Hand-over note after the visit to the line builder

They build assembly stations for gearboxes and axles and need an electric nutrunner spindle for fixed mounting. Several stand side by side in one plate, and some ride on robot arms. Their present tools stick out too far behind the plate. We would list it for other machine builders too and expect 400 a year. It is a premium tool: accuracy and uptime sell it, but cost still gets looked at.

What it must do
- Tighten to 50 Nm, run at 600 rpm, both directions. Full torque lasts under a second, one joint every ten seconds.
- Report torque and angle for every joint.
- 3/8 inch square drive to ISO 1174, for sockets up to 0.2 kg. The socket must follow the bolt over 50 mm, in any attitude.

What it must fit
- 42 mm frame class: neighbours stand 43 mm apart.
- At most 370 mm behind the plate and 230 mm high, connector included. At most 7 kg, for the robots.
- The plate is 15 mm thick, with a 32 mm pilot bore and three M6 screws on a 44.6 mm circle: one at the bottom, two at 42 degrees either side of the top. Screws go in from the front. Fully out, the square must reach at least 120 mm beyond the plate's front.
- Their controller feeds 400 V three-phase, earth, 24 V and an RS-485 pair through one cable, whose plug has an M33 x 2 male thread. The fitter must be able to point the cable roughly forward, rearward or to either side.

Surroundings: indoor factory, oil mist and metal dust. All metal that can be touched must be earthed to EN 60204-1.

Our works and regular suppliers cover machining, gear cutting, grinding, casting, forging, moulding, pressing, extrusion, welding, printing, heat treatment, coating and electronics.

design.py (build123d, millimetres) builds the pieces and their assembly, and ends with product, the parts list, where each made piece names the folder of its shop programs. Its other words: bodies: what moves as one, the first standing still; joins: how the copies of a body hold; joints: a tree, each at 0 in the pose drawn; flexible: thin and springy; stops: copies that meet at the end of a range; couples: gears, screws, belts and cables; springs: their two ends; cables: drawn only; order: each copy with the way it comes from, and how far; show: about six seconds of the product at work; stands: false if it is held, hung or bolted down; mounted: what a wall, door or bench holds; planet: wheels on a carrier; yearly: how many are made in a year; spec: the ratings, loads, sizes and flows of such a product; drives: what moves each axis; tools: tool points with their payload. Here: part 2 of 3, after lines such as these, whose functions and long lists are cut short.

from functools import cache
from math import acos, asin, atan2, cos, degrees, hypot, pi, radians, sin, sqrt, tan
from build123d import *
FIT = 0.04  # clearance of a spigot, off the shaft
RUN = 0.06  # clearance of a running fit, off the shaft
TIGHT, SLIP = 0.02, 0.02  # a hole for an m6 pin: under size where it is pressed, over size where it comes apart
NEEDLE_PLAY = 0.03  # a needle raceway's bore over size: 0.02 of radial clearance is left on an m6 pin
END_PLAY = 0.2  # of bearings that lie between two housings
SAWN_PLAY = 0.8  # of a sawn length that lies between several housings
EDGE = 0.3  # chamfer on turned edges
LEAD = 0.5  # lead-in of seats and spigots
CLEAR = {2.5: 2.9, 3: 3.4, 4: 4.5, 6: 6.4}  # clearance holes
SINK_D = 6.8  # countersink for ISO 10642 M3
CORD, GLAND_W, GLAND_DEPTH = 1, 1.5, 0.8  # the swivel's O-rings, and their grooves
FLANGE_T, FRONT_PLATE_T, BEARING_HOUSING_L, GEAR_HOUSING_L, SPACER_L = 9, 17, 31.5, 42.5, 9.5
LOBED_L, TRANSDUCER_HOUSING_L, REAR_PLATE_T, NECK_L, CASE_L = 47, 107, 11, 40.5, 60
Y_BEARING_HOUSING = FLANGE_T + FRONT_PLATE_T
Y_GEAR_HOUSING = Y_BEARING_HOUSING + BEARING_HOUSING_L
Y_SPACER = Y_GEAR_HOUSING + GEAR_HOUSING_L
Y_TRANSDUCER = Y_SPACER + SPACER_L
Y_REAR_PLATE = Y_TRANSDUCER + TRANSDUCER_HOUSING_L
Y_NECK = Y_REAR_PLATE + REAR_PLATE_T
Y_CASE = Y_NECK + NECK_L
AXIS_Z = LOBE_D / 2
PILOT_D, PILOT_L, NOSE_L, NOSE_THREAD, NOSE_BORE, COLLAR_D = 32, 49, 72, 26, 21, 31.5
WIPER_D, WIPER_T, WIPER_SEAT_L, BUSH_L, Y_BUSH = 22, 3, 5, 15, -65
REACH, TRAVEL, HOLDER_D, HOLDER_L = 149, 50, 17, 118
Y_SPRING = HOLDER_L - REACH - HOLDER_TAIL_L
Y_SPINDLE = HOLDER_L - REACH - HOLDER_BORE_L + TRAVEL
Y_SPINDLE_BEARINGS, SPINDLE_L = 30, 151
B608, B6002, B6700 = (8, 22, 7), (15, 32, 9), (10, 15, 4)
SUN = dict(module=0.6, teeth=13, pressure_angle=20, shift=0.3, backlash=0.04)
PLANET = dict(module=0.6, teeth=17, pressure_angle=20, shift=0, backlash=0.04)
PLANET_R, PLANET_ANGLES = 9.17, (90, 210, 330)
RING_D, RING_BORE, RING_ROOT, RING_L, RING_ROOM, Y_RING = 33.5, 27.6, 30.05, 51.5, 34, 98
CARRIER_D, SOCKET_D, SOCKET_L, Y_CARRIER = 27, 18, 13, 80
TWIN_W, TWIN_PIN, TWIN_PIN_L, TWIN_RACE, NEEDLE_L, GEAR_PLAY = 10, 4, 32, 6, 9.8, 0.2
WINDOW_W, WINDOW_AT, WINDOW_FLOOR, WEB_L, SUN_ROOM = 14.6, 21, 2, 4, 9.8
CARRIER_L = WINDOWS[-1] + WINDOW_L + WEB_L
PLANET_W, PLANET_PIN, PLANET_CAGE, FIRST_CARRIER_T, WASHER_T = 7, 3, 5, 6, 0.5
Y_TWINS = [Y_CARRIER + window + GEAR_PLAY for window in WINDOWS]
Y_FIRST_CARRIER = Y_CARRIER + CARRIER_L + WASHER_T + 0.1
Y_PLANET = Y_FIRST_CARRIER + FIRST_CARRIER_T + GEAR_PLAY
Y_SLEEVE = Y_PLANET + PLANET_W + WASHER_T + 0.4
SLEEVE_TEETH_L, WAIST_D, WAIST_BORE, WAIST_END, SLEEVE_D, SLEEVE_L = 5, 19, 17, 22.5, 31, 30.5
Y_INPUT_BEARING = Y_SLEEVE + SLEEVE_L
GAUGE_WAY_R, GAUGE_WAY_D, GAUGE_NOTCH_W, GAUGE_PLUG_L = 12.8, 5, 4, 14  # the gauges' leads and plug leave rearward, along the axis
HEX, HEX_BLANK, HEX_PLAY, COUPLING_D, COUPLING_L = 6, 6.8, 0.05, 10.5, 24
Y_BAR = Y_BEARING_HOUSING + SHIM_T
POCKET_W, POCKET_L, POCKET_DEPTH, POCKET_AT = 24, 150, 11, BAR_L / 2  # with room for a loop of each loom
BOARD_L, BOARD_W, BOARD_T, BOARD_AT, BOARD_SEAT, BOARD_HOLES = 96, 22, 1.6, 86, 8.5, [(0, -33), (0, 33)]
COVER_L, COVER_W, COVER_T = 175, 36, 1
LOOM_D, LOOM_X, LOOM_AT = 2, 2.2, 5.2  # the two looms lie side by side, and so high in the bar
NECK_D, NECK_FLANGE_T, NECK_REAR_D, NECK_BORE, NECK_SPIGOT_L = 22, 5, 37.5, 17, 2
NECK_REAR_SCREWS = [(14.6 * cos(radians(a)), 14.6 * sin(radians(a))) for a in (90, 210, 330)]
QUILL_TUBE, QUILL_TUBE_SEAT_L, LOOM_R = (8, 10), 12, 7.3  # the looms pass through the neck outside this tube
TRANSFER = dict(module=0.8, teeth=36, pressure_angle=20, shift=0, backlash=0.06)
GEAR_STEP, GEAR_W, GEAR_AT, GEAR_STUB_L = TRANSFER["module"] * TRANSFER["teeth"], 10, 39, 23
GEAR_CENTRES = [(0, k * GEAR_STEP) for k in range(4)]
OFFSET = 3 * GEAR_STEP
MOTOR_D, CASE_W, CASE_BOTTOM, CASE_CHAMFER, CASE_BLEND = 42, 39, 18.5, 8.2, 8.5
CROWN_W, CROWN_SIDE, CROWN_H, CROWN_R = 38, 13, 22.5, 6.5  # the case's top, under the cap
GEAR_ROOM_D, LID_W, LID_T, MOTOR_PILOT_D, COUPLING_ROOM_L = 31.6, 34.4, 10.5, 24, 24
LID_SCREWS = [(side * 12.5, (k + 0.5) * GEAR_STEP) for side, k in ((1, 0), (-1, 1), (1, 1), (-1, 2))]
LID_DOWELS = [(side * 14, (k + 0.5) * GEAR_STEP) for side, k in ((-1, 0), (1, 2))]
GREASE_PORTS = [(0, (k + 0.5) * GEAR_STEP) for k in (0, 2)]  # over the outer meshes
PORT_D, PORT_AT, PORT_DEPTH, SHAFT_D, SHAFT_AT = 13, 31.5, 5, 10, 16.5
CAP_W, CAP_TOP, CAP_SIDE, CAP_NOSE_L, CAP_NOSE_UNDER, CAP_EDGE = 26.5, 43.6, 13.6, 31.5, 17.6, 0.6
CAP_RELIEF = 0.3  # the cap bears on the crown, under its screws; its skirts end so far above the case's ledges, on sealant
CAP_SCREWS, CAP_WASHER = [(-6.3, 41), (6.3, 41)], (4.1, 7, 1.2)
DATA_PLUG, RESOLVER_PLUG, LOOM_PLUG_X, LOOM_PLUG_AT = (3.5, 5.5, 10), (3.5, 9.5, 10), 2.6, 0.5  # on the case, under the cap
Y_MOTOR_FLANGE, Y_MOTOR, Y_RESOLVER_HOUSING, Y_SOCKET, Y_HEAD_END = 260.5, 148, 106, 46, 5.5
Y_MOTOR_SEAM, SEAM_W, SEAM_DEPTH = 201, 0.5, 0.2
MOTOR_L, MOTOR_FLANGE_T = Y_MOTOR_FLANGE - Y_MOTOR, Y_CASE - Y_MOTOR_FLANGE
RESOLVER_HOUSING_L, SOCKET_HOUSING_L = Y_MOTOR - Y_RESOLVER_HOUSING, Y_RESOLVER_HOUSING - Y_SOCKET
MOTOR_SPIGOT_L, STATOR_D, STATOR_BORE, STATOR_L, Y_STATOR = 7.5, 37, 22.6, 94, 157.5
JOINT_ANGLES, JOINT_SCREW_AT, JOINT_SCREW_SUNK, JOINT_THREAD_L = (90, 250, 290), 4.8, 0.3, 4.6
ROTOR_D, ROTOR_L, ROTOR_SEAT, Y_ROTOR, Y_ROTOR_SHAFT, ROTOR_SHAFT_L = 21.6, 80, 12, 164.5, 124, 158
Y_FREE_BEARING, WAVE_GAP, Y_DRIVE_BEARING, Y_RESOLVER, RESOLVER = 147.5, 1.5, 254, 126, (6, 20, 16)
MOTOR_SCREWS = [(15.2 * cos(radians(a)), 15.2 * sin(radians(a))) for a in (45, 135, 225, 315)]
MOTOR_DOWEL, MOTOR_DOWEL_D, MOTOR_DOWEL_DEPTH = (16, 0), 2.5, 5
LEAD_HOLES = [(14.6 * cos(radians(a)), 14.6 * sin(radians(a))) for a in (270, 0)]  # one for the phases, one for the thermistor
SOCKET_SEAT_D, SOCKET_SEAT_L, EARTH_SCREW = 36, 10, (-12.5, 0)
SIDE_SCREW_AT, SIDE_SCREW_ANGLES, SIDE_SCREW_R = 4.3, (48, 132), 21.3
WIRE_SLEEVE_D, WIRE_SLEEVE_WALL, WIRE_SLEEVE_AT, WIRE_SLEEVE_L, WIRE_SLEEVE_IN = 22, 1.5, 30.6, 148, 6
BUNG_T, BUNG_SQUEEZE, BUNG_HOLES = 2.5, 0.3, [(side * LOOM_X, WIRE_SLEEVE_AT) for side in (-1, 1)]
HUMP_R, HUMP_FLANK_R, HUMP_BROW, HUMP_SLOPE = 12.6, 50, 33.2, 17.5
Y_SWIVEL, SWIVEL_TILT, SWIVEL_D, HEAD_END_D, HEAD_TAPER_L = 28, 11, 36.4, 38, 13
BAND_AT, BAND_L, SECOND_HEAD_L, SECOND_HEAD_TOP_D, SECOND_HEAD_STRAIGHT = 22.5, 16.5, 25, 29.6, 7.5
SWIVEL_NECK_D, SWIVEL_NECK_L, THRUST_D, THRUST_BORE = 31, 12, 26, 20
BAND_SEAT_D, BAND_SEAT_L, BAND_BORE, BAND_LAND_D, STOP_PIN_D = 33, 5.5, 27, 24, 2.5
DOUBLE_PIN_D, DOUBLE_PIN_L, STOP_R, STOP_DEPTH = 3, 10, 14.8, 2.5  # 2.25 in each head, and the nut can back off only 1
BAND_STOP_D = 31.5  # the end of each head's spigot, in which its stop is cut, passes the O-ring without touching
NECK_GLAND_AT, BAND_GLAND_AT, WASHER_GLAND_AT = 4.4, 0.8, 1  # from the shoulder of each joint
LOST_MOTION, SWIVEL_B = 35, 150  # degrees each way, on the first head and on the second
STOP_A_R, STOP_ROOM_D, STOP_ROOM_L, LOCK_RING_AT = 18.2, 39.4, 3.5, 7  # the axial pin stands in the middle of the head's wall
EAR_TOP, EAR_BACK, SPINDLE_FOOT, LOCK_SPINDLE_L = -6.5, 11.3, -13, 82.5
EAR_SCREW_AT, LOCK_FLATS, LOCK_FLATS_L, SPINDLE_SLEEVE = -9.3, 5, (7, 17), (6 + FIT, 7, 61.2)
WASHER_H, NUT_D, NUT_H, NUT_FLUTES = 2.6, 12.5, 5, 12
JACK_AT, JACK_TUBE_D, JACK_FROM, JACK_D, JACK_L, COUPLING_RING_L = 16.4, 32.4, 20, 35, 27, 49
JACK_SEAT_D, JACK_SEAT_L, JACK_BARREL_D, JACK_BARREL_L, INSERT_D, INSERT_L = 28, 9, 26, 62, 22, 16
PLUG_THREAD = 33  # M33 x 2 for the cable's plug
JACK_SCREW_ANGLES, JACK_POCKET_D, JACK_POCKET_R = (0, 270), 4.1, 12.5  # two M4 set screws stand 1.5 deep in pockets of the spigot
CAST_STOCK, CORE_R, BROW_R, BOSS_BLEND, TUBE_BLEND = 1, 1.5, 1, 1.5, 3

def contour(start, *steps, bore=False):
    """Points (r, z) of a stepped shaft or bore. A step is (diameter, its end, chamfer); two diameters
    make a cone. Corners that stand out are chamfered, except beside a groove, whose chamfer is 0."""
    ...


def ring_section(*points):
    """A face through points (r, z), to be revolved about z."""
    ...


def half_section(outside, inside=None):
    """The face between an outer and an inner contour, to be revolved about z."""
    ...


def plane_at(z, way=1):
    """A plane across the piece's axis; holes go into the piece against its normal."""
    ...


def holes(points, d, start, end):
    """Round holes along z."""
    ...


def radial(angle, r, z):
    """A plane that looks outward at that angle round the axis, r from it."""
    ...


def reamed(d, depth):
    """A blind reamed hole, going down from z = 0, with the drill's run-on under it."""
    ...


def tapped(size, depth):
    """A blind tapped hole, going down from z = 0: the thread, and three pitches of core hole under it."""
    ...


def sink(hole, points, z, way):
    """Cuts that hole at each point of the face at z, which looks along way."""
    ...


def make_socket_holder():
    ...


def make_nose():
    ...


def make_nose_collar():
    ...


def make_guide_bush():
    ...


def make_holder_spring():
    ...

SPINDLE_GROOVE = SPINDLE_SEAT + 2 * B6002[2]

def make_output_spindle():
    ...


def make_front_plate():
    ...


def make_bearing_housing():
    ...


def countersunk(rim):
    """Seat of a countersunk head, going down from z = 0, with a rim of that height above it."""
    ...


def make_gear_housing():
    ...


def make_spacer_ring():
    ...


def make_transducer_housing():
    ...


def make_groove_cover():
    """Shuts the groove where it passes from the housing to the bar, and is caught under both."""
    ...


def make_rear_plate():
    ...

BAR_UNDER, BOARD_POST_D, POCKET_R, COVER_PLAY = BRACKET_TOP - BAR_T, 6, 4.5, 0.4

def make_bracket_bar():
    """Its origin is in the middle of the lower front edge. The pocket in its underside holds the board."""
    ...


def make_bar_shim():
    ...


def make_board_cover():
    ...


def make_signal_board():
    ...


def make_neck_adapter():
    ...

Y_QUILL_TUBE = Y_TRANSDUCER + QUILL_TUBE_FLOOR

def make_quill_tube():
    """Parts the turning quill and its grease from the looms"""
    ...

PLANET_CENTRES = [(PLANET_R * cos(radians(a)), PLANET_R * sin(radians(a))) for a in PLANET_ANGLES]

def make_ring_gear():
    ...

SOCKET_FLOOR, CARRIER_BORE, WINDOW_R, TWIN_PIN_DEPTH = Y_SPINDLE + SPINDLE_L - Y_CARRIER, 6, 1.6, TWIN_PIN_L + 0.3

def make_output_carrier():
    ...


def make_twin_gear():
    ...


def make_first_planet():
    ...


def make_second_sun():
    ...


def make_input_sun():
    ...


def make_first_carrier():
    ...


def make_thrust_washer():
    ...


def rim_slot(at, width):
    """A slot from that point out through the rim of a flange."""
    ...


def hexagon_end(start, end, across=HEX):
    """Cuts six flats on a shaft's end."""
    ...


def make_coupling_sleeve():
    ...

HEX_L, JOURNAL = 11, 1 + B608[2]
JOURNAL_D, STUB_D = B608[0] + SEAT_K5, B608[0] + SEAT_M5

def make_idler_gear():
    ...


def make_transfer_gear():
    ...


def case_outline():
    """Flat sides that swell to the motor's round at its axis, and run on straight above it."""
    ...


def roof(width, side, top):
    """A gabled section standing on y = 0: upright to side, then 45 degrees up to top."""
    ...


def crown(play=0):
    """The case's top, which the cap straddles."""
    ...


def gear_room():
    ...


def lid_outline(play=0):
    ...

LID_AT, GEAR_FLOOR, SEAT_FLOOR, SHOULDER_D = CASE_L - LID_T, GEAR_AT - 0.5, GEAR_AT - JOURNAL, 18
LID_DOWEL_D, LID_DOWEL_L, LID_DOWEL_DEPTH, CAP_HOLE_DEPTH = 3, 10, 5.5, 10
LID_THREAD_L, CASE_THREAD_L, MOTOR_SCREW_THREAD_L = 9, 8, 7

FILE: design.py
def make_transfer_case():
    with BuildPart() as case:
        extrude(case_outline(), CASE_L, dir=(0, 0, 1))
        with BuildSketch():
            with Locations((0, OFFSET)):
                Rectangle(2 * MOTOR_D, MOTOR_D, align=(Align.CENTER, Align.MIN))
                add(crown(), mode=Mode.SUBTRACT)
        extrude(amount=CASE_L, mode=Mode.SUBTRACT)
        extrude(Pos(0, 0, LID_AT) * lid_outline(), LID_T, dir=(0, 0, 1), mode=Mode.SUBTRACT)
        extrude(Pos(0, 0, GEAR_FLOOR) * gear_room(), CASE_L, dir=(0, 0, 1), mode=Mode.SUBTRACT)
        holes(GEAR_CENTRES, B608[1], SEAT_FLOOR, GEAR_FLOOR)
        holes(GEAR_CENTRES[1:3], SHOULDER_D, SEAT_FLOOR - 1, SEAT_FLOOR)
        holes(GEAR_CENTRES[::3], SHOULDER_D, 0, SEAT_FLOOR)
        holes(GEAR_CENTRES[:1], NECK_D, 0, COUPLING_ROOM_L)
        holes(GEAR_CENTRES[3:], MOTOR_PILOT_D, 0, COUPLING_ROOM_L)
        chamfer([e for e in case.edges().filter_by(GeomType.CIRCLE) if round(e.radius * 2, 2) in (B608[1], NECK_D, MOTOR_PILOT_D) and e.center().Z in (0, GEAR_FLOOR)], LEAD)
        sink(tapped(4, LID_THREAD_L), LID_SCREWS, LID_AT, 1)
        sink(reamed(LID_DOWEL_D - TIGHT, LID_DOWEL_DEPTH), LID_DOWELS, LID_AT, 1)
        sink(tapped(4, CASE_THREAD_L), NECK_REAR_SCREWS, 0, -1)
        sink(tapped(3, MOTOR_SCREW_THREAD_L), [(x, y + OFFSET) for x, y in MOTOR_SCREWS], 0, -1)
        sink(reamed(MOTOR_DOWEL_D - TIGHT, MOTOR_DOWEL_DEPTH), [(MOTOR_DOWEL[0], OFFSET)], 0, -1)
        holes([(0, PORT_AT)], PORT_D, 0, PORT_DEPTH)
        holes([(0, PORT_AT)], 8, 0, SHAFT_AT)
        with Locations(Pos(0, LOOM_R, SHAFT_AT) * Rot(-90, 0, 0)):  # the sensor looms' way down the case
            Cylinder(SHAFT_D / 2, 2 * OFFSET, align=(Align.CENTER, Align.CENTER, Align.MIN), mode=Mode.SUBTRACT)
        with Locations(*[Pos(x, OFFSET + CROWN_H, z) * Rot(90, 0, 0) for x, z in CAP_SCREWS]):
            Cylinder(2, CAP_HOLE_DEPTH, align=(Align.CENTER, Align.CENTER, Align.MIN), mode=Mode.SUBTRACT)
    return case.part


GUARD_BORE, GUARD_D, GUARD_AT = 11.4, 12.6, NECK_SPIGOT_L + 0.3
COUPLING_GUARD = (  # keeps the looms off the quill's coupling
    contour(GUARD_AT, (GUARD_D, COUPLING_ROOM_L - 2, 0.2), (NECK_D - FIT, COUPLING_ROOM_L)), contour(GUARD_AT, (GUARD_BORE, COUPLING_ROOM_L, 0), bore=True))


def make_coupling_guard():
    with BuildPart() as guard:
        revolve(half_section(*COUPLING_GUARD), Axis.Z)
    return guard.part


LID_SEAT, LID_RELIEF, LID_PLAY, LID_SINK = GEAR_AT + GEAR_W + JOURNAL + END_PLAY - LID_AT, 0.8, 0.2, (7.4, 4.4)


def make_case_lid():
    with BuildPart() as lid:
        extrude(lid_outline(LID_PLAY), LID_T, dir=(0, 0, 1))
        holes(GEAR_CENTRES, B608[1], 0, LID_SEAT)
        holes(GEAR_CENTRES, SHOULDER_D, 0, LID_SEAT + LID_RELIEF)
        chamfer([e for e in lid.edges().filter_by(GeomType.CIRCLE) if round(e.radius * 2, 2) == B608[1] and e.center().Z == 0], EDGE)
        holes(LID_SCREWS, CLEAR[4], 0, LID_T)
        holes(LID_SCREWS, LID_SINK[0], LID_T - LID_SINK[1], LID_T)
        holes(LID_DOWELS, LID_DOWEL_D + SLIP, 0, LID_DOWEL_DEPTH)
        holes(LID_DOWELS, 3, LID_DOWEL_DEPTH, LID_T)  # two M3 screws run in here press on the dowels and jack the lid off
        holes(GREASE_PORTS, 3, 0, LID_T)
        sink(countersunk(1), GREASE_PORTS, LID_T, 1)
    return lid.part


CAP_SHOULDER = CAP_SIDE + (MOTOR_D - CAP_W) / 2
CAP_DUCT_W, CAP_DUCT_TOP, CAP_DUCT_END, CAP_PLAY = 13, 36, SHAFT_AT + 7, 0.2
CAP_SEAT_L = Y_RESOLVER_HOUSING - WIRE_SLEEVE_IN + WIRE_SLEEVE_L + SAWN_PLAY - (Y_CASE - CAP_NOSE_L)


@cache
def cap_nose():
    """The cap's front part, which rides over the motor and takes the wire sleeve."""
    with BuildSketch(mode=Mode.PRIVATE) as nose:
        with Locations((0, CAP_NOSE_UNDER)):
            Rectangle(CAP_W, CAP_TOP - CAP_NOSE_UNDER, align=(Align.CENTER, Align.MIN))
        Circle(MOTOR_D / 2 + CAP_PLAY, mode=Mode.SUBTRACT)
    return nose.sketch


def cap_arch():
    """The wire sleeve's seat. It is open below, so that the cap lifts off the looms' plugs."""
    with BuildSketch(mode=Mode.PRIVATE) as arch:
        SlotCenterPoint((0, WIRE_SLEEVE_AT - 7), (0, WIRE_SLEEVE_AT), WIRE_SLEEVE_D + 2 * CAP_PLAY)
    return arch.sketch


def cap_duct():
    """The looms' way from the wire sleeve to the case, seen from below."""
    with BuildSketch(mode=Mode.PRIVATE) as duct:
        with Locations((0, (CAP_DUCT_END - CAP_NOSE_L) / 2)):
            SlotOverall(CAP_DUCT_END + CAP_NOSE_L, CAP_DUCT_W, rotation=90)
    return duct.sketch


def make_case_cap():
    """Its origin is on the motor's axis, in the case's front face."""
    with BuildPart() as cap:
        with BuildSketch():
            add(roof(MOTOR_D, CAP_SIDE, CAP_SHOULDER))
            Rectangle(CAP_W, CAP_TOP, align=(Align.CENTER, Align.MIN))
            add(crown(CAP_PLAY), mode=Mode.SUBTRACT)
            Rectangle(MOTOR_D, CAP_RELIEF, align=(Align.CENTER, Align.MIN), mode=Mode.SUBTRACT)
        extrude(amount=CASE_L)
        extrude(cap_nose(), CAP_NOSE_L, dir=(0, 0, -1))
        chamfer(cap.faces().sort_by(Axis.Y)[-1].edges(), CAP_EDGE)
        extrude(Pos(0, 0, -CAP_NOSE_L) * cap_arch(), CAP_SEAT_L, dir=(0, 0, 1), mode=Mode.SUBTRACT)
        with BuildSketch(Plane.XZ):
            add(cap_duct())
        extrude(amount=-CAP_DUCT_TOP, mode=Mode.SUBTRACT)
        with Locations(*[Pos(x, CAP_TOP, z) * Rot(90, 0, 0) for x, z in CAP_SCREWS]):
            Cylinder(CLEAR[4] / 2, CAP_TOP, align=(Align.CENTER, Align.CENTER, Align.MIN), mode=Mode.SUBTRACT)
    return cap.part


# ---------------------------------------------------------------- motor leg
SEAL, COUPLING_TUBE = (8, 16, 5), (12, 14.5)
DRIVE_SEAT = Y_DRIVE_BEARING + B608[2] - Y_MOTOR_FLANGE
MOTOR_FLANGE = (  # the thin tube at its rear keeps the looms off the coupling
    contour(-MOTOR_SPIGOT_L, (STATOR_D - FIT, 0, LEAD), (MOTOR_D, MOTOR_FLANGE_T, 0.2), (MOTOR_PILOT_D - FIT, MOTOR_FLANGE_T + 2),
            (MOTOR_PILOT_D - 2.4, MOTOR_FLANGE_T + 4, 0), (MOTOR_PILOT_D - FIT, MOTOR_FLANGE_T + 6, LEAD), (COUPLING_TUBE[1], MOTOR_FLANGE_T + COUPLING_ROOM_L - 1)),
    contour(-MOTOR_SPIGOT_L, (B608[1], DRIVE_SEAT), (SEAL[1], DRIVE_SEAT + 1 + SEAL[2]), (COUPLING_TUBE[0], MOTOR_FLANGE_T + COUPLING_ROOM_L - 1), bore=True))
MOTOR_SCREW_SEAT, MOTOR_SCREW_SINK = MOTOR_FLANGE_T - 10, 6.5  # DIN 974 for M3; the seats are open to the spigot's rim


def make_motor_flange():
    with BuildPart() as flange:
        revolve(half_section(*MOTOR_FLANGE), Axis.Z)
        holes(MOTOR_SCREWS, CLEAR[3], -MOTOR_SPIGOT_L, MOTOR_FLANGE_T)
        with BuildSketch(plane_at(MOTOR_SCREW_SEAT)):
            add([rim_slot(at, MOTOR_SCREW_SINK) for at in MOTOR_SCREWS])
        extrude(amount=-MOTOR_SPIGOT_L - MOTOR_SCREW_SEAT, mode=Mode.SUBTRACT)
        holes([MOTOR_DOWEL], MOTOR_DOWEL_D + SLIP, -MOTOR_SPIGOT_L, MOTOR_FLANGE_T)
        add([radial(a, STATOR_D / 2, -JOINT_SCREW_AT) * tapped(3, JOINT_THREAD_L) for a in JOINT_ANGLES], mode=Mode.SUBTRACT)
    return flange.part


MOTOR_SEAM = Y_MOTOR_SEAM - Y_MOTOR
MOTOR_HOUSING = (
    contour(0, (MOTOR_D, MOTOR_SEAM, LEAD), (MOTOR_D - 2 * SEAM_DEPTH, MOTOR_SEAM + SEAM_W, 0), (MOTOR_D, MOTOR_L, 0.2)),
    contour(0, (STATOR_D, MOTOR_L, LEAD), bore=True))
JOINT_SEATS = [radial(a, MOTOR_D / 2, z) for z in (JOINT_SCREW_AT, MOTOR_L - JOINT_SCREW_AT) for a in JOINT_ANGLES]
JOINT_SINK_D = SINK_D + 2 * JOINT_SCREW_SUNK


def make_motor_housing():
    with BuildPart() as housing:
        revolve(half_section(*MOTOR_HOUSING), Axis.Z)
        with Locations(*JOINT_SEATS):
            CounterSinkHole(CLEAR[3] / 2, JOINT_SINK_D / 2, 4, 90)
    return housing.part


RESOLVER_END, RESOLVER_PASSAGE_D, EARTH_THREAD_L, SIDE_THREAD_L = RESOLVER_HOUSING_L + MOTOR_SPIGOT_L, 17, 7, 6
RESOLVER_HOUSING = (
    contour(-SOCKET_SEAT_L, (SOCKET_SEAT_D - FIT, 0, LEAD), (MOTOR_D, RESOLVER_HOUSING_L), (STATOR_D - FIT, RESOLVER_END, LEAD)),
    contour(-SOCKET_SEAT_L, (RESOLVER_PASSAGE_D, Y_RESOLVER - Y_RESOLVER_HOUSING), (RESOLVER[1], Y_FREE_BEARING - WAVE_GAP - Y_RESOLVER_HOUSING), (B608[1], RESOLVER_END), bore=True))
RESOLVER_SCREW_AT, LEAD_HOLE_D = Y_RESOLVER + RESOLVER[2] / 2 - Y_RESOLVER_HOUSING, 5


def make_resolver_housing():
    with BuildPart() as housing:
        revolve(half_section(*RESOLVER_HOUSING), Axis.Z)
        holes(LEAD_HOLES, LEAD_HOLE_D, -SOCKET_SEAT_L, RESOLVER_END)
        sink(tapped(3, EARTH_THREAD_L), [EARTH_SCREW], -SOCKET_SEAT_L, -1)
        add([radial(a, SOCKET_SEAT_D / 2, -SIDE_SCREW_AT) * tapped(3, SIDE_THREAD_L) for a in SIDE_SCREW_ANGLES], mode=Mode.SUBTRACT)
        add([radial(a, STATOR_D / 2, RESOLVER_HOUSING_L + JOINT_SCREW_AT) * tapped(3, JOINT_THREAD_L) for a in JOINT_ANGLES], mode=Mode.SUBTRACT)
        with Locations(radial(90, 15, RESOLVER_SCREW_AT)):
            Cylinder(1.5, 14, mode=Mode.SUBTRACT)
    return housing.part


ROTOR_HEX_L = 11.5
ROTOR_SHAFT = (
    contour(0, (RESOLVER[0] - FIT, Y_RESOLVER + RESOLVER[2] - Y_ROTOR_SHAFT), (JOURNAL_D, Y_FREE_BEARING + B608[2] - Y_ROTOR_SHAFT), (ROTOR_SEAT, Y_DRIVE_BEARING - Y_ROTOR_SHAFT),
            (JOURNAL_D, ROTOR_SHAFT_L - ROTOR_HEX_L, LEAD), (HEX_BLANK, ROTOR_SHAFT_L, LEAD)), None)


def make_rotor_shaft():
    with BuildPart() as shaft:
        revolve(half_section(*ROTOR_SHAFT), Axis.Z)
        hexagon_end(ROTOR_SHAFT_L - ROTOR_HEX_L, ROTOR_SHAFT_L)
    return shaft.part


@cache
def wire_sleeve_section(inset=0):
    """A round with a saddle underneath, where it lies on the motor."""
    with BuildSketch(mode=Mode.PRIVATE) as section:
        with Locations((0, WIRE_SLEEVE_AT)):
            Circle(WIRE_SLEEVE_D / 2 - inset)
        Circle(MOTOR_D / 2 + CAP_PLAY + inset, mode=Mode.SUBTRACT)
        fillet(section.vertices().group_by(Axis.Y)[0], 3 - inset)
    return section.sketch


def make_wire_sleeve():
    with BuildPart() as sleeve:
        extrude(wire_sleeve_section() - wire_sleeve_section(WIRE_SLEEVE_WALL), WIRE_SLEEVE_L, dir=(0, 0, 1))
    return sleeve.part


def make_sleeve_bung():
    """Shuts the wire sleeve's front end, and so the room of the 400 V plug. Each hole takes one loom."""
    with BuildPart() as bung:
        extrude(wire_sleeve_section(WIRE_SLEEVE_WALL - BUNG_SQUEEZE), BUNG_T, dir=(0, 0, 1))
        holes(BUNG_HOLES, LOOM_D, 0, BUNG_T)
    return bung.part


@cache
def teardrop():
    """The motor's round and the hump's, joined by hollow flanks."""
    low, high = HUMP_FLANK_R + MOTOR_D / 2, HUMP_FLANK_R + HUMP_R
    y = (low**2 - high**2 + WIRE_SLEEVE_AT**2) / (2 * WIRE_SLEEVE_AT)
    centre, hump = Vector(sqrt(low**2 - y**2), y), Vector(0, WIRE_SLEEVE_AT)
    foot, shoulder = centre * (MOTOR_D / 2 / low), hump + (centre - hump) * (HUMP_R / high)
    with BuildSketch(mode=Mode.PRIVATE) as section:
        with BuildLine():
            ThreePointArc(foot, (0, -MOTOR_D / 2), (-foot.X, foot.Y))
            ThreePointArc(shoulder, (0, WIRE_SLEEVE_AT + HUMP_R), (-shoulder.X, shoulder.Y))
            RadiusArc(foot, shoulder, HUMP_FLANK_R)
            RadiusArc((-shoulder.X, shoulder.Y), (-foot.X, foot.Y), HUMP_FLANK_R)
        make_face()
    return section.sketch


SOCKET_ROOM_D, LOCK_RING_ROOM = SOCKET_SEAT_D - 2 * CAST_STOCK, 32
BOND_SCREW_L = 3
BOND_SCREW = Pos(0, WIRE_SLEEVE_AT) * radial(-25, WIRE_SLEEVE_D / 2, SOCKET_HOUSING_L - WIRE_SLEEVE_IN / 2).location  # bears on the wire sleeve and earths it


def spigot_waste(d, face, end, reach):
    """What is cut from a casting, out to reach, to leave a spigot that stands on face and stops at end."""
    way = 1 if end > face else -1
    return Solid.revolve(ring_section((0, end), (d / 2 - LEAD, end), (d / 2, end - way * LEAD), (d / 2, face), (reach, face), (reach, end + 2 * way), (0, end + 2 * way)), 360, Axis.Z)


def gland(inner, outer, start):
    """What is cut away for an O-ring, between two diameters."""
    return Solid.revolve(ring_section((inner / 2, start), (outer / 2, start), (outer / 2, start + GLAND_W), (inner / 2, start + GLAND_W)), 360, Axis.Z)


def socket_skin():
    """The sleeve socket as cast, with stock on its neck and its end faces."""
    with BuildPart(mode=Mode.PRIVATE) as skin:
        extrude(Pos(0, 0, -CAST_STOCK) * teardrop(), SOCKET_HOUSING_L + 2 * CAST_STOCK, dir=(0, 0, 1))
        split(bisect_by=Plane(origin=(0, HUMP_BROW, 0), z_dir=(0, cos(radians(HUMP_SLOPE)), -sin(radians(HUMP_SLOPE)))), keep=Keep.BOTTOM)
        fillet(skin.edges().filter_by(GeomType.ELLIPSE), BROW_R)
        with BuildSketch():
            Circle(SWIVEL_NECK_D / 2 + CAST_STOCK)
        extrude(amount=-SWIVEL_NECK_L - CAST_STOCK)
    return skin.part


def socket_core():
    """Its hollow, which draws out rearward: the neck's bore, the room for the leads, and the way up into the hump."""
    end = SOCKET_HOUSING_L + CAST_STOCK
    with BuildPart(mode=Mode.PRIVATE) as core:
        with BuildSketch(plane_at(end)):
            Circle(THRUST_D / 2 - CAST_STOCK)
        extrude(amount=-end - SWIVEL_NECK_L - CAST_STOCK)
        with BuildSketch(plane_at(end)) as room:
            Circle(SOCKET_ROOM_D / 2)
            with Locations((0, HUMP_BROW / 2 - 1.5)):
                SlotOverall(HUMP_BROW - 3, 16, rotation=90)
            fillet([v for v in room.vertices() if 10 < v.Y < 17], 2)
        extrude(amount=LOCK_RING_AT + CAST_STOCK - end)
        fillet(core.faces().filter_by(Plane.XY).sort_by(Axis.Z)[1].outer_wire().edges(), CAST_STOCK)
        with BuildSketch(plane_at(end)):
            with Locations((0, WIRE_SLEEVE_AT)):
                Circle(WIRE_SLEEVE_D / 2 - WIRE_SLEEVE_WALL)
        extrude(amount=SOCKET_HOUSING_L / 2 - end)
    return core.part


def make_sleeve_socket():
    with BuildPart() as socket:
        add(socket_skin())
        add(socket_core(), mode=Mode.SUBTRACT)
        split(bisect_by=plane_at(SOCKET_HOUSING_L), keep=Keep.BOTTOM)
        add(spigot_waste(SWIVEL_NECK_D - RUN, 0, -SWIVEL_NECK_L, MOTOR_D), mode=Mode.SUBTRACT)
        add(gland(SWIVEL_NECK_D - 2 * GLAND_DEPTH, SWIVEL_NECK_D, -NECK_GLAND_AT - GLAND_W), mode=Mode.SUBTRACT)
        holes([(0, 0)], THRUST_D, -SWIVEL_NECK_L, LOCK_RING_AT)
        holes([(0, 0)], LOCK_RING_ROOM, LOCK_RING_AT, LOCK_RING_AT + 2)
        holes([(0, 0)], SOCKET_SEAT_D, SOCKET_HOUSING_L - SOCKET_SEAT_L - 1, SOCKET_HOUSING_L)
        holes([(0, WIRE_SLEEVE_AT)], WIRE_SLEEVE_D + 2 * CAP_PLAY, SOCKET_HOUSING_L - WIRE_SLEEVE_IN, SOCKET_HOUSING_L)
        for angle in SIDE_SCREW_ANGLES:
            with Locations(radial(angle, SIDE_SCREW_R, SOCKET_HOUSING_L - SIDE_SCREW_AT)):
                Cylinder(CLEAR[3] / 2, 10, mode=Mode.SUBTRACT)
                add(countersunk(8), mode=Mode.SUBTRACT)
        with Locations(BOND_SCREW):
            Cylinder(1.5, 8, align=(Align.CENTER, Align.CENTER, Align.MIN), mode=Mode.SUBTRACT)
        with Locations(radial(90, THRUST_D / 2, -STOP_ROOM_L / 2)):
            Cylinder((STOP_PIN_D - TIGHT) / 2, 8, mode=Mode.SUBTRACT)
    return socket.part


# ---------------------------------------------------------------- connector swivel
# Axis B as the motor line sees it, from where it crosses that line. Its y points toward the jack.
SWIVEL_PLANE = Plane(origin=(0, 0, 0), x_dir=(-1, 0, 0), z_dir=(0, cos(radians(SWIVEL_TILT)), -sin(radians(SWIVEL_TILT))))
HEAD_REAR, HEAD_FRONT, HEAD_WALL = Y_SOCKET - Y_SWIVEL, Y_HEAD_END - Y_SWIVEL, 3
PIN_ANGLE, STOP_PIN_DEPTH = degrees(asin(DOUBLE_PIN_D / 2 / STOP_R)), 5


def first_head_skin():
    """The first head as cast: a barrel on the motor's axis, and a boss along B."""
    with BuildPart(mode=Mode.PRIVATE) as skin:
        with BuildSketch(Plane.XZ) as barrel:
            with BuildLine():
                wall = Polyline((HEAD_END_D / 2, HEAD_FRONT), (0, HEAD_FRONT), (0, HEAD_REAR + CAST_STOCK), (MOTOR_D / 2, HEAD_REAR + CAST_STOCK), (MOTOR_D / 2, HEAD_FRONT + HEAD_TAPER_L))
                TangentArc(wall @ 1, wall @ 0, tangent=(0, -1))
            make_face()
            fillet(barrel.vertices().group_by(Axis.Y)[0].sort_by(Axis.X)[-1], 0.6)
        revolve(axis=Axis.Z)
        with BuildSketch(SWIVEL_PLANE.offset(4)):
            Circle(SWIVEL_D / 2)
        extrude(amount=BAND_AT + BAND_SEAT_L + CAST_STOCK - 4)
        fillet(skin.edges().filter_by(GeomType.BSPLINE), BOSS_BLEND)
    return skin.part


def first_head_core():
    """Its hollow, which draws out rearward."""
    with BuildPart(mode=Mode.PRIVATE) as core:
        with BuildSketch(plane_at(HEAD_FRONT + HEAD_WALL)):
            Circle(SWIVEL_NECK_D / 2 - CAST_STOCK)
        extrude(amount=HEAD_REAR + CAST_STOCK - HEAD_FRONT - HEAD_WALL)
        fillet(core.edges().sort_by(Axis.Z)[0], CORE_R)
    return core.part


def sector(middle, half):
    """A piece of a disc, so many degrees to each side of middle."""
    rim = Edge.make_circle(SWIVEL_D / 2, start_angle=middle - half, end_angle=middle + half)
    return Face(Wire([Edge.make_line((0, 0), rim @ 0), rim, Edge.make_line(rim @ 1, (0, 0))]))


def band_waste(face, way):
    """What is cut from a head to leave its spigot for the yellow sleeve: the O-ring's land with a lead-in all round, and a thinner end for the stop."""
    r, land = (BAND_SEAT_D - RUN) / 2, BAND_SEAT_L - STOP_DEPTH
    points = [(0, BAND_SEAT_L), (BAND_STOP_D / 2 - EDGE, BAND_SEAT_L), (BAND_STOP_D / 2, BAND_SEAT_L - EDGE), (BAND_STOP_D / 2, land), (r - LEAD, land), (r, land - LEAD),
              (r, 0), (SWIVEL_D, 0), (SWIVEL_D, BAND_SEAT_L + 2), (0, BAND_SEAT_L + 2)]
    return Solid.revolve(ring_section(*[(x, face + way * z) for x, z in points]), 360, Axis.Z)


def mouth_edges(part, d, z):
    """The rim of the bore of that diameter at that station."""
    return [e for e in part.edges().filter_by(GeomType.CIRCLE) if abs(2 * e.radius - d) < 1e-6 and abs(e.arc_center.Z - z) < 1e-6]


def make_first_head():
    with BuildPart() as head:
        add(first_head_skin())
        add(first_head_core(), mode=Mode.SUBTRACT)
        with BuildSketch(SWIVEL_PLANE):
            Circle(BAND_BORE / 2)
        extrude(amount=BAND_AT + BAND_SEAT_L + CAST_STOCK, mode=Mode.SUBTRACT)
        split(bisect_by=plane_at(HEAD_REAR), keep=Keep.BOTTOM)
        holes([(0, 0)], SWIVEL_NECK_D, HEAD_REAR - SWIVEL_NECK_L - 1, HEAD_REAR)
        holes([(0, 0)], STOP_ROOM_D, HEAD_REAR - STOP_ROOM_L, HEAD_REAR)
        chamfer(mouth_edges(head.part, SWIVEL_NECK_D, HEAD_REAR - STOP_ROOM_L), EDGE)
        sink(reamed(STOP_PIN_D - TIGHT, STOP_PIN_DEPTH), [(0, -STOP_A_R)], HEAD_REAR - STOP_ROOM_L, 1)
        add(SWIVEL_PLANE * band_waste(BAND_AT, 1), mode=Mode.SUBTRACT)
        extrude(SWIVEL_PLANE.offset(BAND_AT + BAND_SEAT_L - STOP_DEPTH) * sector(90, LOST_MOTION + PIN_ANGLE), STOP_DEPTH, dir=SWIVEL_PLANE.z_dir, mode=Mode.SUBTRACT)
    return head.part


YELLOW_SLEEVE = (
    contour(0, (SWIVEL_D, BAND_L, 0.2)),
    contour(0, (BAND_SEAT_D, BAND_SEAT_L + LEAD), (BAND_LAND_D, BAND_L - BAND_SEAT_L - LEAD), (BAND_SEAT_D, BAND_L), bore=True))
BAND_GLAND_D, BAND_GLANDS = BAND_SEAT_D + 2 * GLAND_DEPTH, (BAND_GLAND_AT, BAND_L - BAND_GLAND_AT - GLAND_W)


def make_yellow_sleeve():
    with BuildPart() as sleeve:
        revolve(half_section(*YELLOW_SLEEVE), Axis.Z)
        add([gland(BAND_BORE, BAND_GLAND_D, start) for start in BAND_GLANDS], mode=Mode.SUBTRACT)
        holes([(0, STOP_R)], DOUBLE_PIN_D - TIGHT, 0, BAND_L)
    return sleeve.part


JACK_PLANE = Plane(origin=(0, 0, JACK_AT), x_dir=(-1, 0, 0), z_dir=(0, 1, 0))
JACK_POCKETS = [JACK_PLANE.location * radial(a, JACK_POCKET_R, JACK_FROM + JACK_SEAT_L / 2).location for a in JACK_SCREW_ANGLES]
WASHER_BOSS_D, WASHER_SEAT_D, ROOF_T, JACK_PASSAGE_D = 14, SECOND_HEAD_TOP_D + 0.8, 3.5, 19


def second_head_skin():
    """The second head as cast: a bulging barrel along B, blended into a tube toward the jack. The barrel runs on upward as the feeder."""
    foot, top, lean = -BAND_SEAT_L - CAST_STOCK, JACK_AT + JACK_TUBE_D / 2 + CAST_STOCK, (SWIVEL_D - SECOND_HEAD_TOP_D) / 2
    bulge = ((SECOND_HEAD_L - SECOND_HEAD_STRAIGHT) ** 2 + lean**2) / (2 * lean)
    with BuildPart(mode=Mode.PRIVATE) as skin:
        with BuildSketch(Plane.XZ):
            with BuildLine():
                wall = CenterArc((SWIVEL_D / 2 - bulge, SECOND_HEAD_STRAIGHT), bulge, 0, degrees(asin((top + TUBE_BLEND - SECOND_HEAD_STRAIGHT) / bulge)))
                Polyline(wall @ 1, (0, top + TUBE_BLEND), (0, foot), (SWIVEL_D / 2, foot), wall @ 0)
            make_face()
        revolve(axis=Axis.Z)
        with BuildSketch(JACK_PLANE):
            Circle(JACK_TUBE_D / 2)
        extrude(amount=JACK_FROM + JACK_SEAT_L + CAST_STOCK)
        fillet(skin.edges().filter_by(GeomType.BSPLINE), TUBE_BLEND)
        split(bisect_by=plane_at(top), keep=Keep.BOTTOM)
    return skin.part


def second_head_cores():
    """Its two hollows: one draws out downward, the other toward the jack and stays under the washer's seat."""
    ceiling, end = SECOND_HEAD_L - ROOF_T, JACK_FROM + JACK_SEAT_L + CAST_STOCK
    barrel = Solid.revolve(half_section(contour(-BAND_SEAT_L - CAST_STOCK, (BAND_BORE, 14, 0), ((BAND_BORE, BAND_BORE - 3), ceiling))), 360, Axis.Z)
    passage = Solid.make_cylinder(JACK_PASSAGE_D / 2, end, JACK_PLANE)
    return barrel, passage.cut(Solid.make_box(SWIVEL_D, JACK_FROM - 1, SWIVEL_D, Plane((-SWIVEL_D / 2, -1, ceiling - 0.5))))

def make_second_head():
    with BuildPart() as head:
        add(second_head_skin())
        add(second_head_cores(), mode=Mode.SUBTRACT)
        add(band_waste(0, -1), mode=Mode.SUBTRACT)
        extrude(Pos(0, 0, -BAND_SEAT_L) * sector(90, SWIVEL_B + PIN_ANGLE), STOP_DEPTH, dir=(0, 0, 1), mode=Mode.SUBTRACT)
        holes([(0, 0)], WASHER_SEAT_D, SECOND_HEAD_L, 2 * SECOND_HEAD_L)
        holes([(0, 0)], WASHER_BOSS_D, 0, SECOND_HEAD_L)
        chamfer(mouth_edges(head.part, WASHER_BOSS_D, SECOND_HEAD_L), EDGE)
        add(JACK_PLANE * spigot_waste(JACK_SEAT_D - FIT, JACK_FROM, JACK_FROM + JACK_SEAT_L, SWIVEL_D / 2), mode=Mode.SUBTRACT)
        with Locations(*JACK_POCKETS):
            Cylinder(JACK_POCKET_D / 2, 3, align=(Align.CENTER, Align.CENTER, Align.MIN), mode=Mode.SUBTRACT)
    return head.part


THRUST_GROOVE, THRUST_FLOOR = HEAD_REAR + LOCK_RING_AT, 9
EAR_SCREW = SWIVEL_PLANE.location * radial(90, LOCK_FLATS / 2, EAR_SCREW_AT).location  # bears on a flat of the lock spindle, so that this can't turn
THRUST_SLEEVE = (
    contour(-5, (THRUST_D - RUN, THRUST_GROOVE, LEAD), (24.9, THRUST_GROOVE + 1.3, 0), (THRUST_D - RUN, THRUST_GROOVE + 3.5, LEAD)),
    [(0, THRUST_FLOOR), *contour(THRUST_FLOOR, (THRUST_BORE, THRUST_FLOOR + 1, 0), (THRUST_BORE, THRUST_GROOVE + 3.5, LEAD), bore=True)])


def make_thrust_sleeve():
    with BuildPart() as sleeve:
        revolve(half_section(*THRUST_SLEEVE), Axis.Z)
        with Locations(SWIVEL_PLANE * Pos(0, EAR_BACK, EAR_TOP)):
            Box(2 * THRUST_D, THRUST_D, 2 * THRUST_D, align=(Align.CENTER, Align.MAX, Align.MIN), mode=Mode.SUBTRACT)
        with Locations(SWIVEL_PLANE):
            Cylinder(3, 2 * THRUST_D, mode=Mode.SUBTRACT)
        with Locations(EAR_SCREW):
            Cylinder(1.5, 4, mode=Mode.SUBTRACT)
            Cylinder(1.5, 7, align=(Align.CENTER, Align.CENTER, Align.MIN), mode=Mode.SUBTRACT)
    return sleeve.part


LOCK_SPINDLE = (contour(0, (6, LOCK_SPINDLE_L, LEAD)), None)
LOCK_THREADS, KEEPER_THREAD_L, KEEPER_SINK_D = (EAR_TOP - SPINDLE_FOOT + 1.5, 9.5), 6, 4.3


def double_d(play=0):
    """The lock spindle's section where it has its two flats."""
    with BuildSketch(mode=Mode.PRIVATE) as section:
        Circle((6 + play) / 2)
        Rectangle(8, LOCK_FLATS + play, mode=Mode.INTERSECT)
    return section.sketch


def make_lock_spindle():
    """The flats at its foot take the ear's set screw, and those at its top key the washer. A keeper screw in its tip makes the nut captive."""
    with BuildPart() as spindle:
        revolve(half_section(*LOCK_SPINDLE), Axis.Z)
        for end, way, length in zip((0, LOCK_SPINDLE_L), (1, -1), LOCK_FLATS_L):
            with BuildSketch(plane_at(end, way)):
                Circle(4)
                Rectangle(8, LOCK_FLATS, mode=Mode.SUBTRACT)
            extrude(amount=length, mode=Mode.SUBTRACT)
        sink(tapped(3, KEEPER_THREAD_L), [(0, 0)], LOCK_SPINDLE_L, 1)
        with Locations((0, 0, LOCK_SPINDLE_L)):
            Cone(0, KEEPER_SINK_D / 2, KEEPER_SINK_D / 2, align=(Align.CENTER, Align.CENTER, Align.MAX), mode=Mode.SUBTRACT)
    return spindle.part


NUT_SHANK_D, NUT_SHANK_L, NUT_RECESS, WASHER_RIM = 10, 4.5, (8, 2), 1.4
WASHER_FOOT, WASHER_FLOOR, WASHER_GLAND_D = -9, -2.8, WASHER_BOSS_D - 2 * GLAND_DEPTH
LOCK_WASHER = (
    contour(WASHER_FOOT, (11, -4.5), (WASHER_BOSS_D - RUN, -WASHER_GLAND_AT - GLAND_W, LEAD), (WASHER_GLAND_D, -WASHER_GLAND_AT, 0), (WASHER_BOSS_D - RUN, 0),
            (SECOND_HEAD_TOP_D, WASHER_RIM, 0.2), ((SECOND_HEAD_TOP_D - 0.4, NUT_D + 1.5), WASHER_H)),
    contour(WASHER_FOOT, (LOCK_FLATS, WASHER_FLOOR, 0), (NUT_SHANK_D, WASHER_H), bore=True))


def make_lock_washer():
    """Keyed to the spindle, so that a head that is forced round can't carry the nut along."""
    with BuildPart() as washer:
        revolve(half_section(*LOCK_WASHER), Axis.Z)
        extrude(Pos(0, 0, WASHER_FOOT) * double_d(RUN), WASHER_FLOOR - WASHER_FOOT, dir=(0, 0, 1), mode=Mode.SUBTRACT)
    return washer.part


LOCK_NUT = (
    contour(-NUT_SHANK_L, (NUT_SHANK_D - 0.1, 0, LEAD), (NUT_D, NUT_H, LEAD)),
    contour(-NUT_SHANK_L, (6, NUT_H - NUT_RECESS[1]), (NUT_RECESS[0], NUT_H), bore=True))
NUT_FLUTE_D, NUT_FLUTE_R = 2.2, NUT_D / 2 + 0.4


def make_lock_nut():
    with BuildPart() as nut:
        revolve(half_section(*LOCK_NUT), Axis.Z)
        with BuildSketch():
            with PolarLocations(NUT_FLUTE_R, NUT_FLUTES):
                Circle(NUT_FLUTE_D / 2)
        extrude(amount=NUT_H, mode=Mode.SUBTRACT)
    return nut.part


RING_LAND, RING_PLAY, INSERT_SUNK, PLUG_THREAD_L = 8, 0.2, 8, 10
KEY_W, KEY_L, KEY_R, INSERT_GROOVE = 3.1, 4, 12.5, (23, 1.1)  # the groove is DIN 472's for a 22 bore
KEY_SLOT, INSERT_FACE = (KEY_W + 0.1, INSERT_SUNK + KEY_L + 0.2), JACK_BARREL_L - INSERT_SUNK
JACK_BODY = (
    contour(0, (JACK_D, JACK_L / 2, 1), (JACK_D, JACK_L, LEAD), (JACK_BARREL_D - RUN, JACK_L + RING_LAND + 0.1), (24.9, JACK_L + RING_LAND + 1.4, 0), (JACK_BARREL_D - RUN, JACK_BARREL_L, LEAD)),
    contour(0, (JACK_SEAT_D, JACK_SEAT_L + LEAD), (JACK_PASSAGE_D, INSERT_FACE - INSERT_L), (INSERT_D, JACK_BARREL_L), bore=True))


def make_jack_body():
    with BuildPart() as jack:
        revolve(half_section(*JACK_BODY), Axis.Z)
        with Locations(*[radial(a, JACK_SEAT_D / 2 + 2, JACK_SEAT_L / 2) for a in JACK_SCREW_ANGLES]):
            Cylinder(2, 6, mode=Mode.SUBTRACT)
        holes([(0, 0)], INSERT_GROOVE[0], INSERT_FACE, INSERT_FACE + INSERT_GROOVE[1])
        with Locations(radial(90, INSERT_D / 2, JACK_BARREL_L)):  # one slot keys both the insert and the cable's plug
            Box(2 * KEY_SLOT[1], KEY_SLOT[0], 6, mode=Mode.SUBTRACT)
    return jack.part


COUPLING_RING = (
    contour(0, (SWIVEL_D, COUPLING_RING_L, 0.6)),
    contour(0, (JACK_BARREL_D + RING_PLAY, RING_LAND), (PLUG_THREAD - 2, COUPLING_RING_L - PLUG_THREAD_L, 0), (PLUG_THREAD, COUPLING_RING_L), bore=True))


def make_coupling_ring():
    with BuildPart() as ring:
        revolve(half_section(*COUPLING_RING), Axis.Z)
    return ring.part


# ---------------------------------------------------------------- bought parts
def ring_of(bore, outside, width, edge=0):
    with BuildPart() as ring:
        revolve(half_section(contour(0, (outside, width, edge)), contour(0, (bore, width, 0), bore=True)), Axis.Z)
    return ring.part


@cache
def make_inner_ring(size):
    return ring_of(size[0], size[0] + 0.32 * (size[1] - size[0]), size[2])


@cache
def make_outer_ring(size):
    return ring_of(size[0] + 0.32 * (size[1] - size[0]) + 0.6, size[1], size[2], EDGE)


@cache
def make_screw(size, length, head="cap"):
    """ISO 4762 cap screw, ISO 10642 countersunk screw or ISO 4026 set screw, with its hexagon socket."""
    across, key = {2.5: (4.5, 2), 3: (5.5, 2.5), 4: (7, 3), 6: (10, 5), 8: (13, 6)}[size]
    tip = [(size * 0.39, -length), (size / 2, size * 0.11 - length)]
    shape, top, key, deep = {
        "cap": ([(size / 2, 0), (across / 2, 0), (across / 2, 0.9 * size), (across * 0.45, size)], size, key, 0.55 * size),
        "countersunk": ([(size / 2, -0.62 * size), (1.12 * size, 0)], 0, size - 1, 0.44 * size),
        "set": ([(size / 2, 0)], 0, size / 2, min(0.39 * length, size))}[head]
    with BuildPart() as screw:
        revolve(half_section(tip + shape), Axis.Z)
        with BuildSketch(plane_at(top)):
            RegularPolygon(key / 2, 6, major_radius=False, rotation=30)
        extrude(amount=-deep, mode=Mode.SUBTRACT)
    return screw.part


@cache
def make_pin(d, length):
    with BuildPart() as pin:
        revolve(half_section(contour(0, (d, length, d / 10))), Axis.Z)
    return pin.part


def make_o_ring(bore, cord):
    with BuildPart() as ring:
        Torus((bore + cord) / 2, cord / 2)
    return ring.part


@cache
def make_circlip(groove, outside, thick):
    with BuildPart() as clip:
        with BuildSketch():
            Circle(outside / 2)
            Circle(groove / 2, mode=Mode.SUBTRACT)
            Rectangle(3, outside, align=(Align.CENTER, Align.MIN), mode=Mode.SUBTRACT)
        extrude(amount=thick)
    return clip.part


LOCK_RING = (24.9, 29.3, 1.15)


def make_lip_seal(shaft, outside, width):
    with BuildPart() as seal:
        revolve(ring_section((outside / 2, 0), (outside / 2, width), (outside / 2 - 0.8, width), (outside / 2 - 0.8, 0.9), (shaft / 2 + 1, 0.9),
                      (shaft / 2 + 0.7, width - 0.4), (shaft / 2 - 0.15, width - 0.8), (shaft / 2 - 0.15, width - 1.4), (shaft / 2 + 0.3, 0)), Axis.Z)
    return seal.part


def make_wave_washer():
    """Three waves of thin strip, a little higher than the gap that it stands in, and sprung into its bore."""
    strip, width = 0.3, 2.2
    rise = WAVE_GAP + 0.2 - strip
    with BuildPart() as washer:
        for angle in range(5, 360, 10):
            with BuildSketch(Plane.XZ.rotated((0, 0, angle))):
                with Locations((B608[1] / 2 + TIGHT - width / 2, strip / 2 + rise * sin(radians(1.5 * angle)) ** 2)):
                    Rectangle(width, strip)
        loft()
    return washer.part


LOOM_GRIP_AT, LOOM_GRIP_L = 20, 4
LOOM_HOLES = [(-7.2, 1, 1.6), (5, -1, 1.6), (7.2, 1, 1.6), (-5, -1, 1.6), (0, 3, 2)]  # x, y and the lead's diameter


def make_loom_grip():
    """A rubber insert that holds the leads between the swivel's two turns, each in a hole of its own."""
    with BuildPart() as grip:
        revolve(half_section(contour(0, (THRUST_BORE + 1.2, LOOM_GRIP_L, LEAD))), Axis.Z)
        for x, y, d in LOOM_HOLES:
            holes([(x, y)], d + 0.1, 0, LOOM_GRIP_L)
    return grip.part


def make_stator():
    with BuildPart() as stator:
        revolve(half_section(contour(0, (STATOR_D - 2, 7, 1), (STATOR_D - FIT, STATOR_L - 7), (STATOR_D - 2, STATOR_L, 1)),
                             contour(0, (STATOR_BORE + 2, 7), (STATOR_BORE, STATOR_L - 7), (STATOR_BORE + 2, STATOR_L), bore=True)), Axis.Z)
    return stator.part


def make_strain_gauge():
    with BuildPart() as gauge:
        revolve(ring_section((WAIST_D / 2, -4), (WAIST_D / 2 + 0.3, -4), (WAIST_D / 2 + 0.3, 4), (WAIST_D / 2, 4)), Axis.Z, 40)
    return gauge.part


def make_plug(size):
    """A keyed plug in its socket, with a latch on top."""
    with BuildPart() as plug:
        Box(*size, align=(Align.CENTER, Align.CENTER, Align.MIN))
        with Locations((0, size[1] / 2, size[2] / 2)):
            Box(3, 2, size[2] / 2)
    return plug.part


def make_gauge_plug():
    with BuildPart() as plug:
        revolve(half_section(contour(0, (GAUGE_WAY_D - 0.1, GAUGE_PLUG_L, LEAD))), Axis.Z)
    return plug.part


LUG_L, LUG_LEAD_AT = 7, 1.5


def make_earth_lug():
    with BuildPart() as lug:
        with BuildSketch():
            Circle(2.8)
            Rectangle(3, LUG_L, align=(Align.CENTER, Align.MIN))
            Circle(1.6, mode=Mode.SUBTRACT)
        extrude(amount=0.6)
        with Locations(Pos(0, LUG_L, LUG_LEAD_AT) * Rot(90, 0, 0)):
            Cylinder(1.3, 3.5, align=(Align.CENTER, Align.CENTER, Align.MIN))
    return lug.part


POWER_PINS = [(6.5 * cos(radians(a)), 6.5 * sin(radians(a))) for a in (200, 247, 293, 340)]
DATA_PINS = [(x, y) for x in (-1.5, 1.5) for y in (2.5, 5.5)]


def make_contact_insert():
    with BuildPart() as insert:
        revolve(half_section(contour(0, (INSERT_D - RUN, INSERT_L, LEAD))), Axis.Z)
        with BuildSketch(plane_at(INSERT_L)):
            with Locations(*POWER_PINS):
                Circle(1)
            with Locations(*DATA_PINS):
                Circle(0.5)
        extrude(amount=6)
        with Locations((0, KEY_R, INSERT_L)):
            Box(KEY_W, 3, KEY_L, align=(Align.CENTER, Align.MAX, Align.MAX))
    return insert.part


# ---------------------------------------------------------------- places
def line(y, at=(0, 0), turn=0):
    """On the output line at station y; at is measured in the pieces' own x and y."""
    return Plane(origin=(0, y, AXIS_Z), x_dir=(-1, 0, 0), z_dir=(0, 1, 0)).location * Pos(*at) * Rot(0, 0, turn)


def motor(y, at=(0, 0), turn=0):
    return line(y, (at[0], at[1] + OFFSET), turn)


def swivel(height):
    return motor(Y_SWIVEL) * SWIVEL_PLANE.location * Pos(0, 0, height)


def jack(distance):
    return swivel(BAND_AT + BAND_L) * JACK_PLANE.location * Pos(0, 0, distance)


def bar(y, depth=0, x=0):
    """In the bar's underside at station y, with z looking down."""
    return Plane(origin=(x, y, AXIS_Z + BAR_UNDER + depth), x_dir=(-1, 0, 0), z_dir=(0, 0, -1)).location


def planet(y, k):
    """Planet k, turned so that it meshes with the sun and the ring."""
    angle = PLANET_ANGLES[k]
    turn = angle + 180 + 180 / PLANET["teeth"] - SUN["teeth"] / PLANET["teeth"] * (90 - angle)
    return line(y, PLANET_CENTRES[k], turn - 90)


def transfer(k, at=GEAR_AT):
    return line(Y_CASE + at, GEAR_CENTRES[k], k % 2 * 180 / TRANSFER["teeth"])


def spot(place, x=0, y=0, z=0):
    return [round(v, 3) for v in (place * Pos(x, y, z)).position]


def way(place, x=0, y=0, z=1):
    return [round(b - a, 5) for a, b in zip(place.position, (place * Pos(x, y, z)).position)]


FORWARD = Rot(180, 0, 0)  # turns a screw's head to the front
Y_POCKET, Y_BOARD, Y_COUPLING = Y_BAR + POCKET_AT, Y_BAR + BOARD_AT, Y_CASE + NECK_SPIGOT_L + 0.7
Y_PLUGS, Y_WIRE_SLEEVE = Y_RESOLVER_HOUSING - SOCKET_SEAT_L, Y_RESOLVER_HOUSING - WIRE_SLEEVE_IN
LOOM_PLUGS = {side: motor(Y_CASE + LOOM_PLUG_AT, (side * LOOM_PLUG_X, CROWN_H + size[1] / 2)) for side, size in ((-1, DATA_PLUG), (1, RESOLVER_PLUG))}
WASHER_AT = BAND_AT + BAND_L + SECOND_HEAD_L
BEARINGS_608 = [*(transfer(k, at) for at in (SEAT_FLOOR, GEAR_AT + GEAR_W + 1) for k in range(4)), motor(Y_DRIVE_BEARING), motor(Y_FREE_BEARING)]
SPINDLE_BEARINGS = [line(Y_SPINDLE_BEARINGS + k * B6002[2]) for k in range(2)]

if __name__ == "__main__":
    twin_gear, first_planet, thrust_washer, strain_gauge = make_twin_gear(), make_first_planet(), make_thrust_washer(), make_strain_gauge()
    transfer_gear, idler_gear, coupling_sleeve = make_transfer_gear(), make_idler_gear(), make_coupling_sleeve()
    twin_needles, planet_cage = (ring_of(pin + NEEDLE_PLAY, race + NEEDLE_PLAY, length) for pin, race, length in ((TWIN_PIN, TWIN_RACE, NEEDLE_L), (PLANET_PIN, PLANET_CAGE, PLANET_W)))
    band_ring, cap_washer = make_o_ring(BAND_GLAND_D - 2 * CORD, CORD), ring_of(*CAP_WASHER)
    assembly = Compound(children=[
        line(0) * make_nose(),  # Nose-1
        line(-NOSE_L) * make_nose_collar(),  # Nose collar-1
        line(Y_BUSH) * make_guide_bush(),  # Guide bush-1
        line(WIPER_SEAT_L - NOSE_L - WIPER_T) * make_lip_seal(HOLDER_D, WIPER_D, WIPER_T),  # Wiper-1
        line(-REACH) * make_socket_holder(),  # Socket holder-1
        line(Y_SPRING) * make_holder_spring(),  # Holder spring-1
        line(Y_SPINDLE) * make_output_spindle(),  # Output spindle-1
        *[place * make_inner_ring(B6002) for place in SPINDLE_BEARINGS],  # Spindle bearing inner
        *[place * make_outer_ring(B6002) for place in SPINDLE_BEARINGS],  # Spindle bearing outer
        line(Y_SPINDLE + SPINDLE_GROOVE) * make_circlip(14.3, 18.6, 1),  # Spindle circlip-1
        line(FLANGE_T) * make_front_plate(),  # Front plate-1
        line(Y_BEARING_HOUSING) * make_bearing_housing(),  # Bearing housing-1
        line(Y_GEAR_HOUSING) * make_gear_housing(),  # Gear housing-1
        line(Y_GEAR_HOUSING - 5) * make_o_ring(B6002[1] - 2.4, 1.5),  # Gear housing O-ring-1
        line(Y_SPACER) * make_spacer_ring(),  # Spacer ring-1
        line(Y_TRANSDUCER) * make_transducer_housing(),  # Transducer housing-1
        line(Y_REAR_PLATE) * make_rear_plate(),  # Rear plate-1
        line(Y_REAR_PLATE) * make_groove_cover(),  # Groove cover-1
        line(Y_BAR, (0, BAR_UNDER)) * make_bracket_bar(),  # Bracket bar-1
        line(Y_BEARING_HOUSING, (0, BAR_UNDER)) * make_bar_shim(),  # Bar shim-1
        bar(Y_BOARD, BOARD_SEAT) * make_signal_board(),  # Signal board-1
        bar(Y_POCKET, COVER_T) * make_board_cover(),  # Board cover-1
        line(Y_NECK) * make_neck_adapter(),  # Neck adapter-1
        line(Y_QUILL_TUBE) * make_quill_tube(),  # Quill tube-1
        line(Y_REAR_PLATE - GAUGE_PLUG_L, (0, GAUGE_WAY_R)) * make_gauge_plug(),  # Gauge plug-1
        line(Y_RING) * make_ring_gear(),  # Ring gear-1
        line(Y_CARRIER) * make_output_carrier(),  # Output carrier-1
        *[planet(y, k) * twin_gear for y in Y_TWINS for k in range(3)],  # Twin gear
        *[planet(Y_CARRIER + CARRIER_L - TWIN_PIN_DEPTH, k) * make_pin(TWIN_PIN, TWIN_PIN_L) for k in range(3)],  # Twin spindle
        *[planet(y + (TWIN_W - NEEDLE_L) / 2, k) * twin_needles for y in Y_TWINS for k in range(3)],  # Twin needle set
        line(Y_CARRIER + WINDOW_AT) * make_second_sun(),  # Second sun-1
        line(Y_FIRST_CARRIER) * make_first_carrier(),  # First carrier-1
        *[planet(Y_PLANET, k) * first_planet for k in range(3)],  # First planet
        *[planet(Y_FIRST_CARRIER + 1, k) * make_pin(PLANET_PIN, 12) for k in range(3)],  # Planet axle
        *[planet(Y_PLANET, k) * planet_cage for k in range(3)],  # Planet needle cage
        *[line(y - WASHER_T) * thrust_washer for y in (Y_FIRST_CARRIER, Y_SLEEVE)],  # Thrust washer
        line(Y_PLANET) * make_input_sun(),  # Input sun-1
        line(Y_INPUT_BEARING) * make_inner_ring(B6700),  # Input bearing inner-1
        line(Y_INPUT_BEARING) * make_outer_ring(B6700),  # Input bearing outer-1
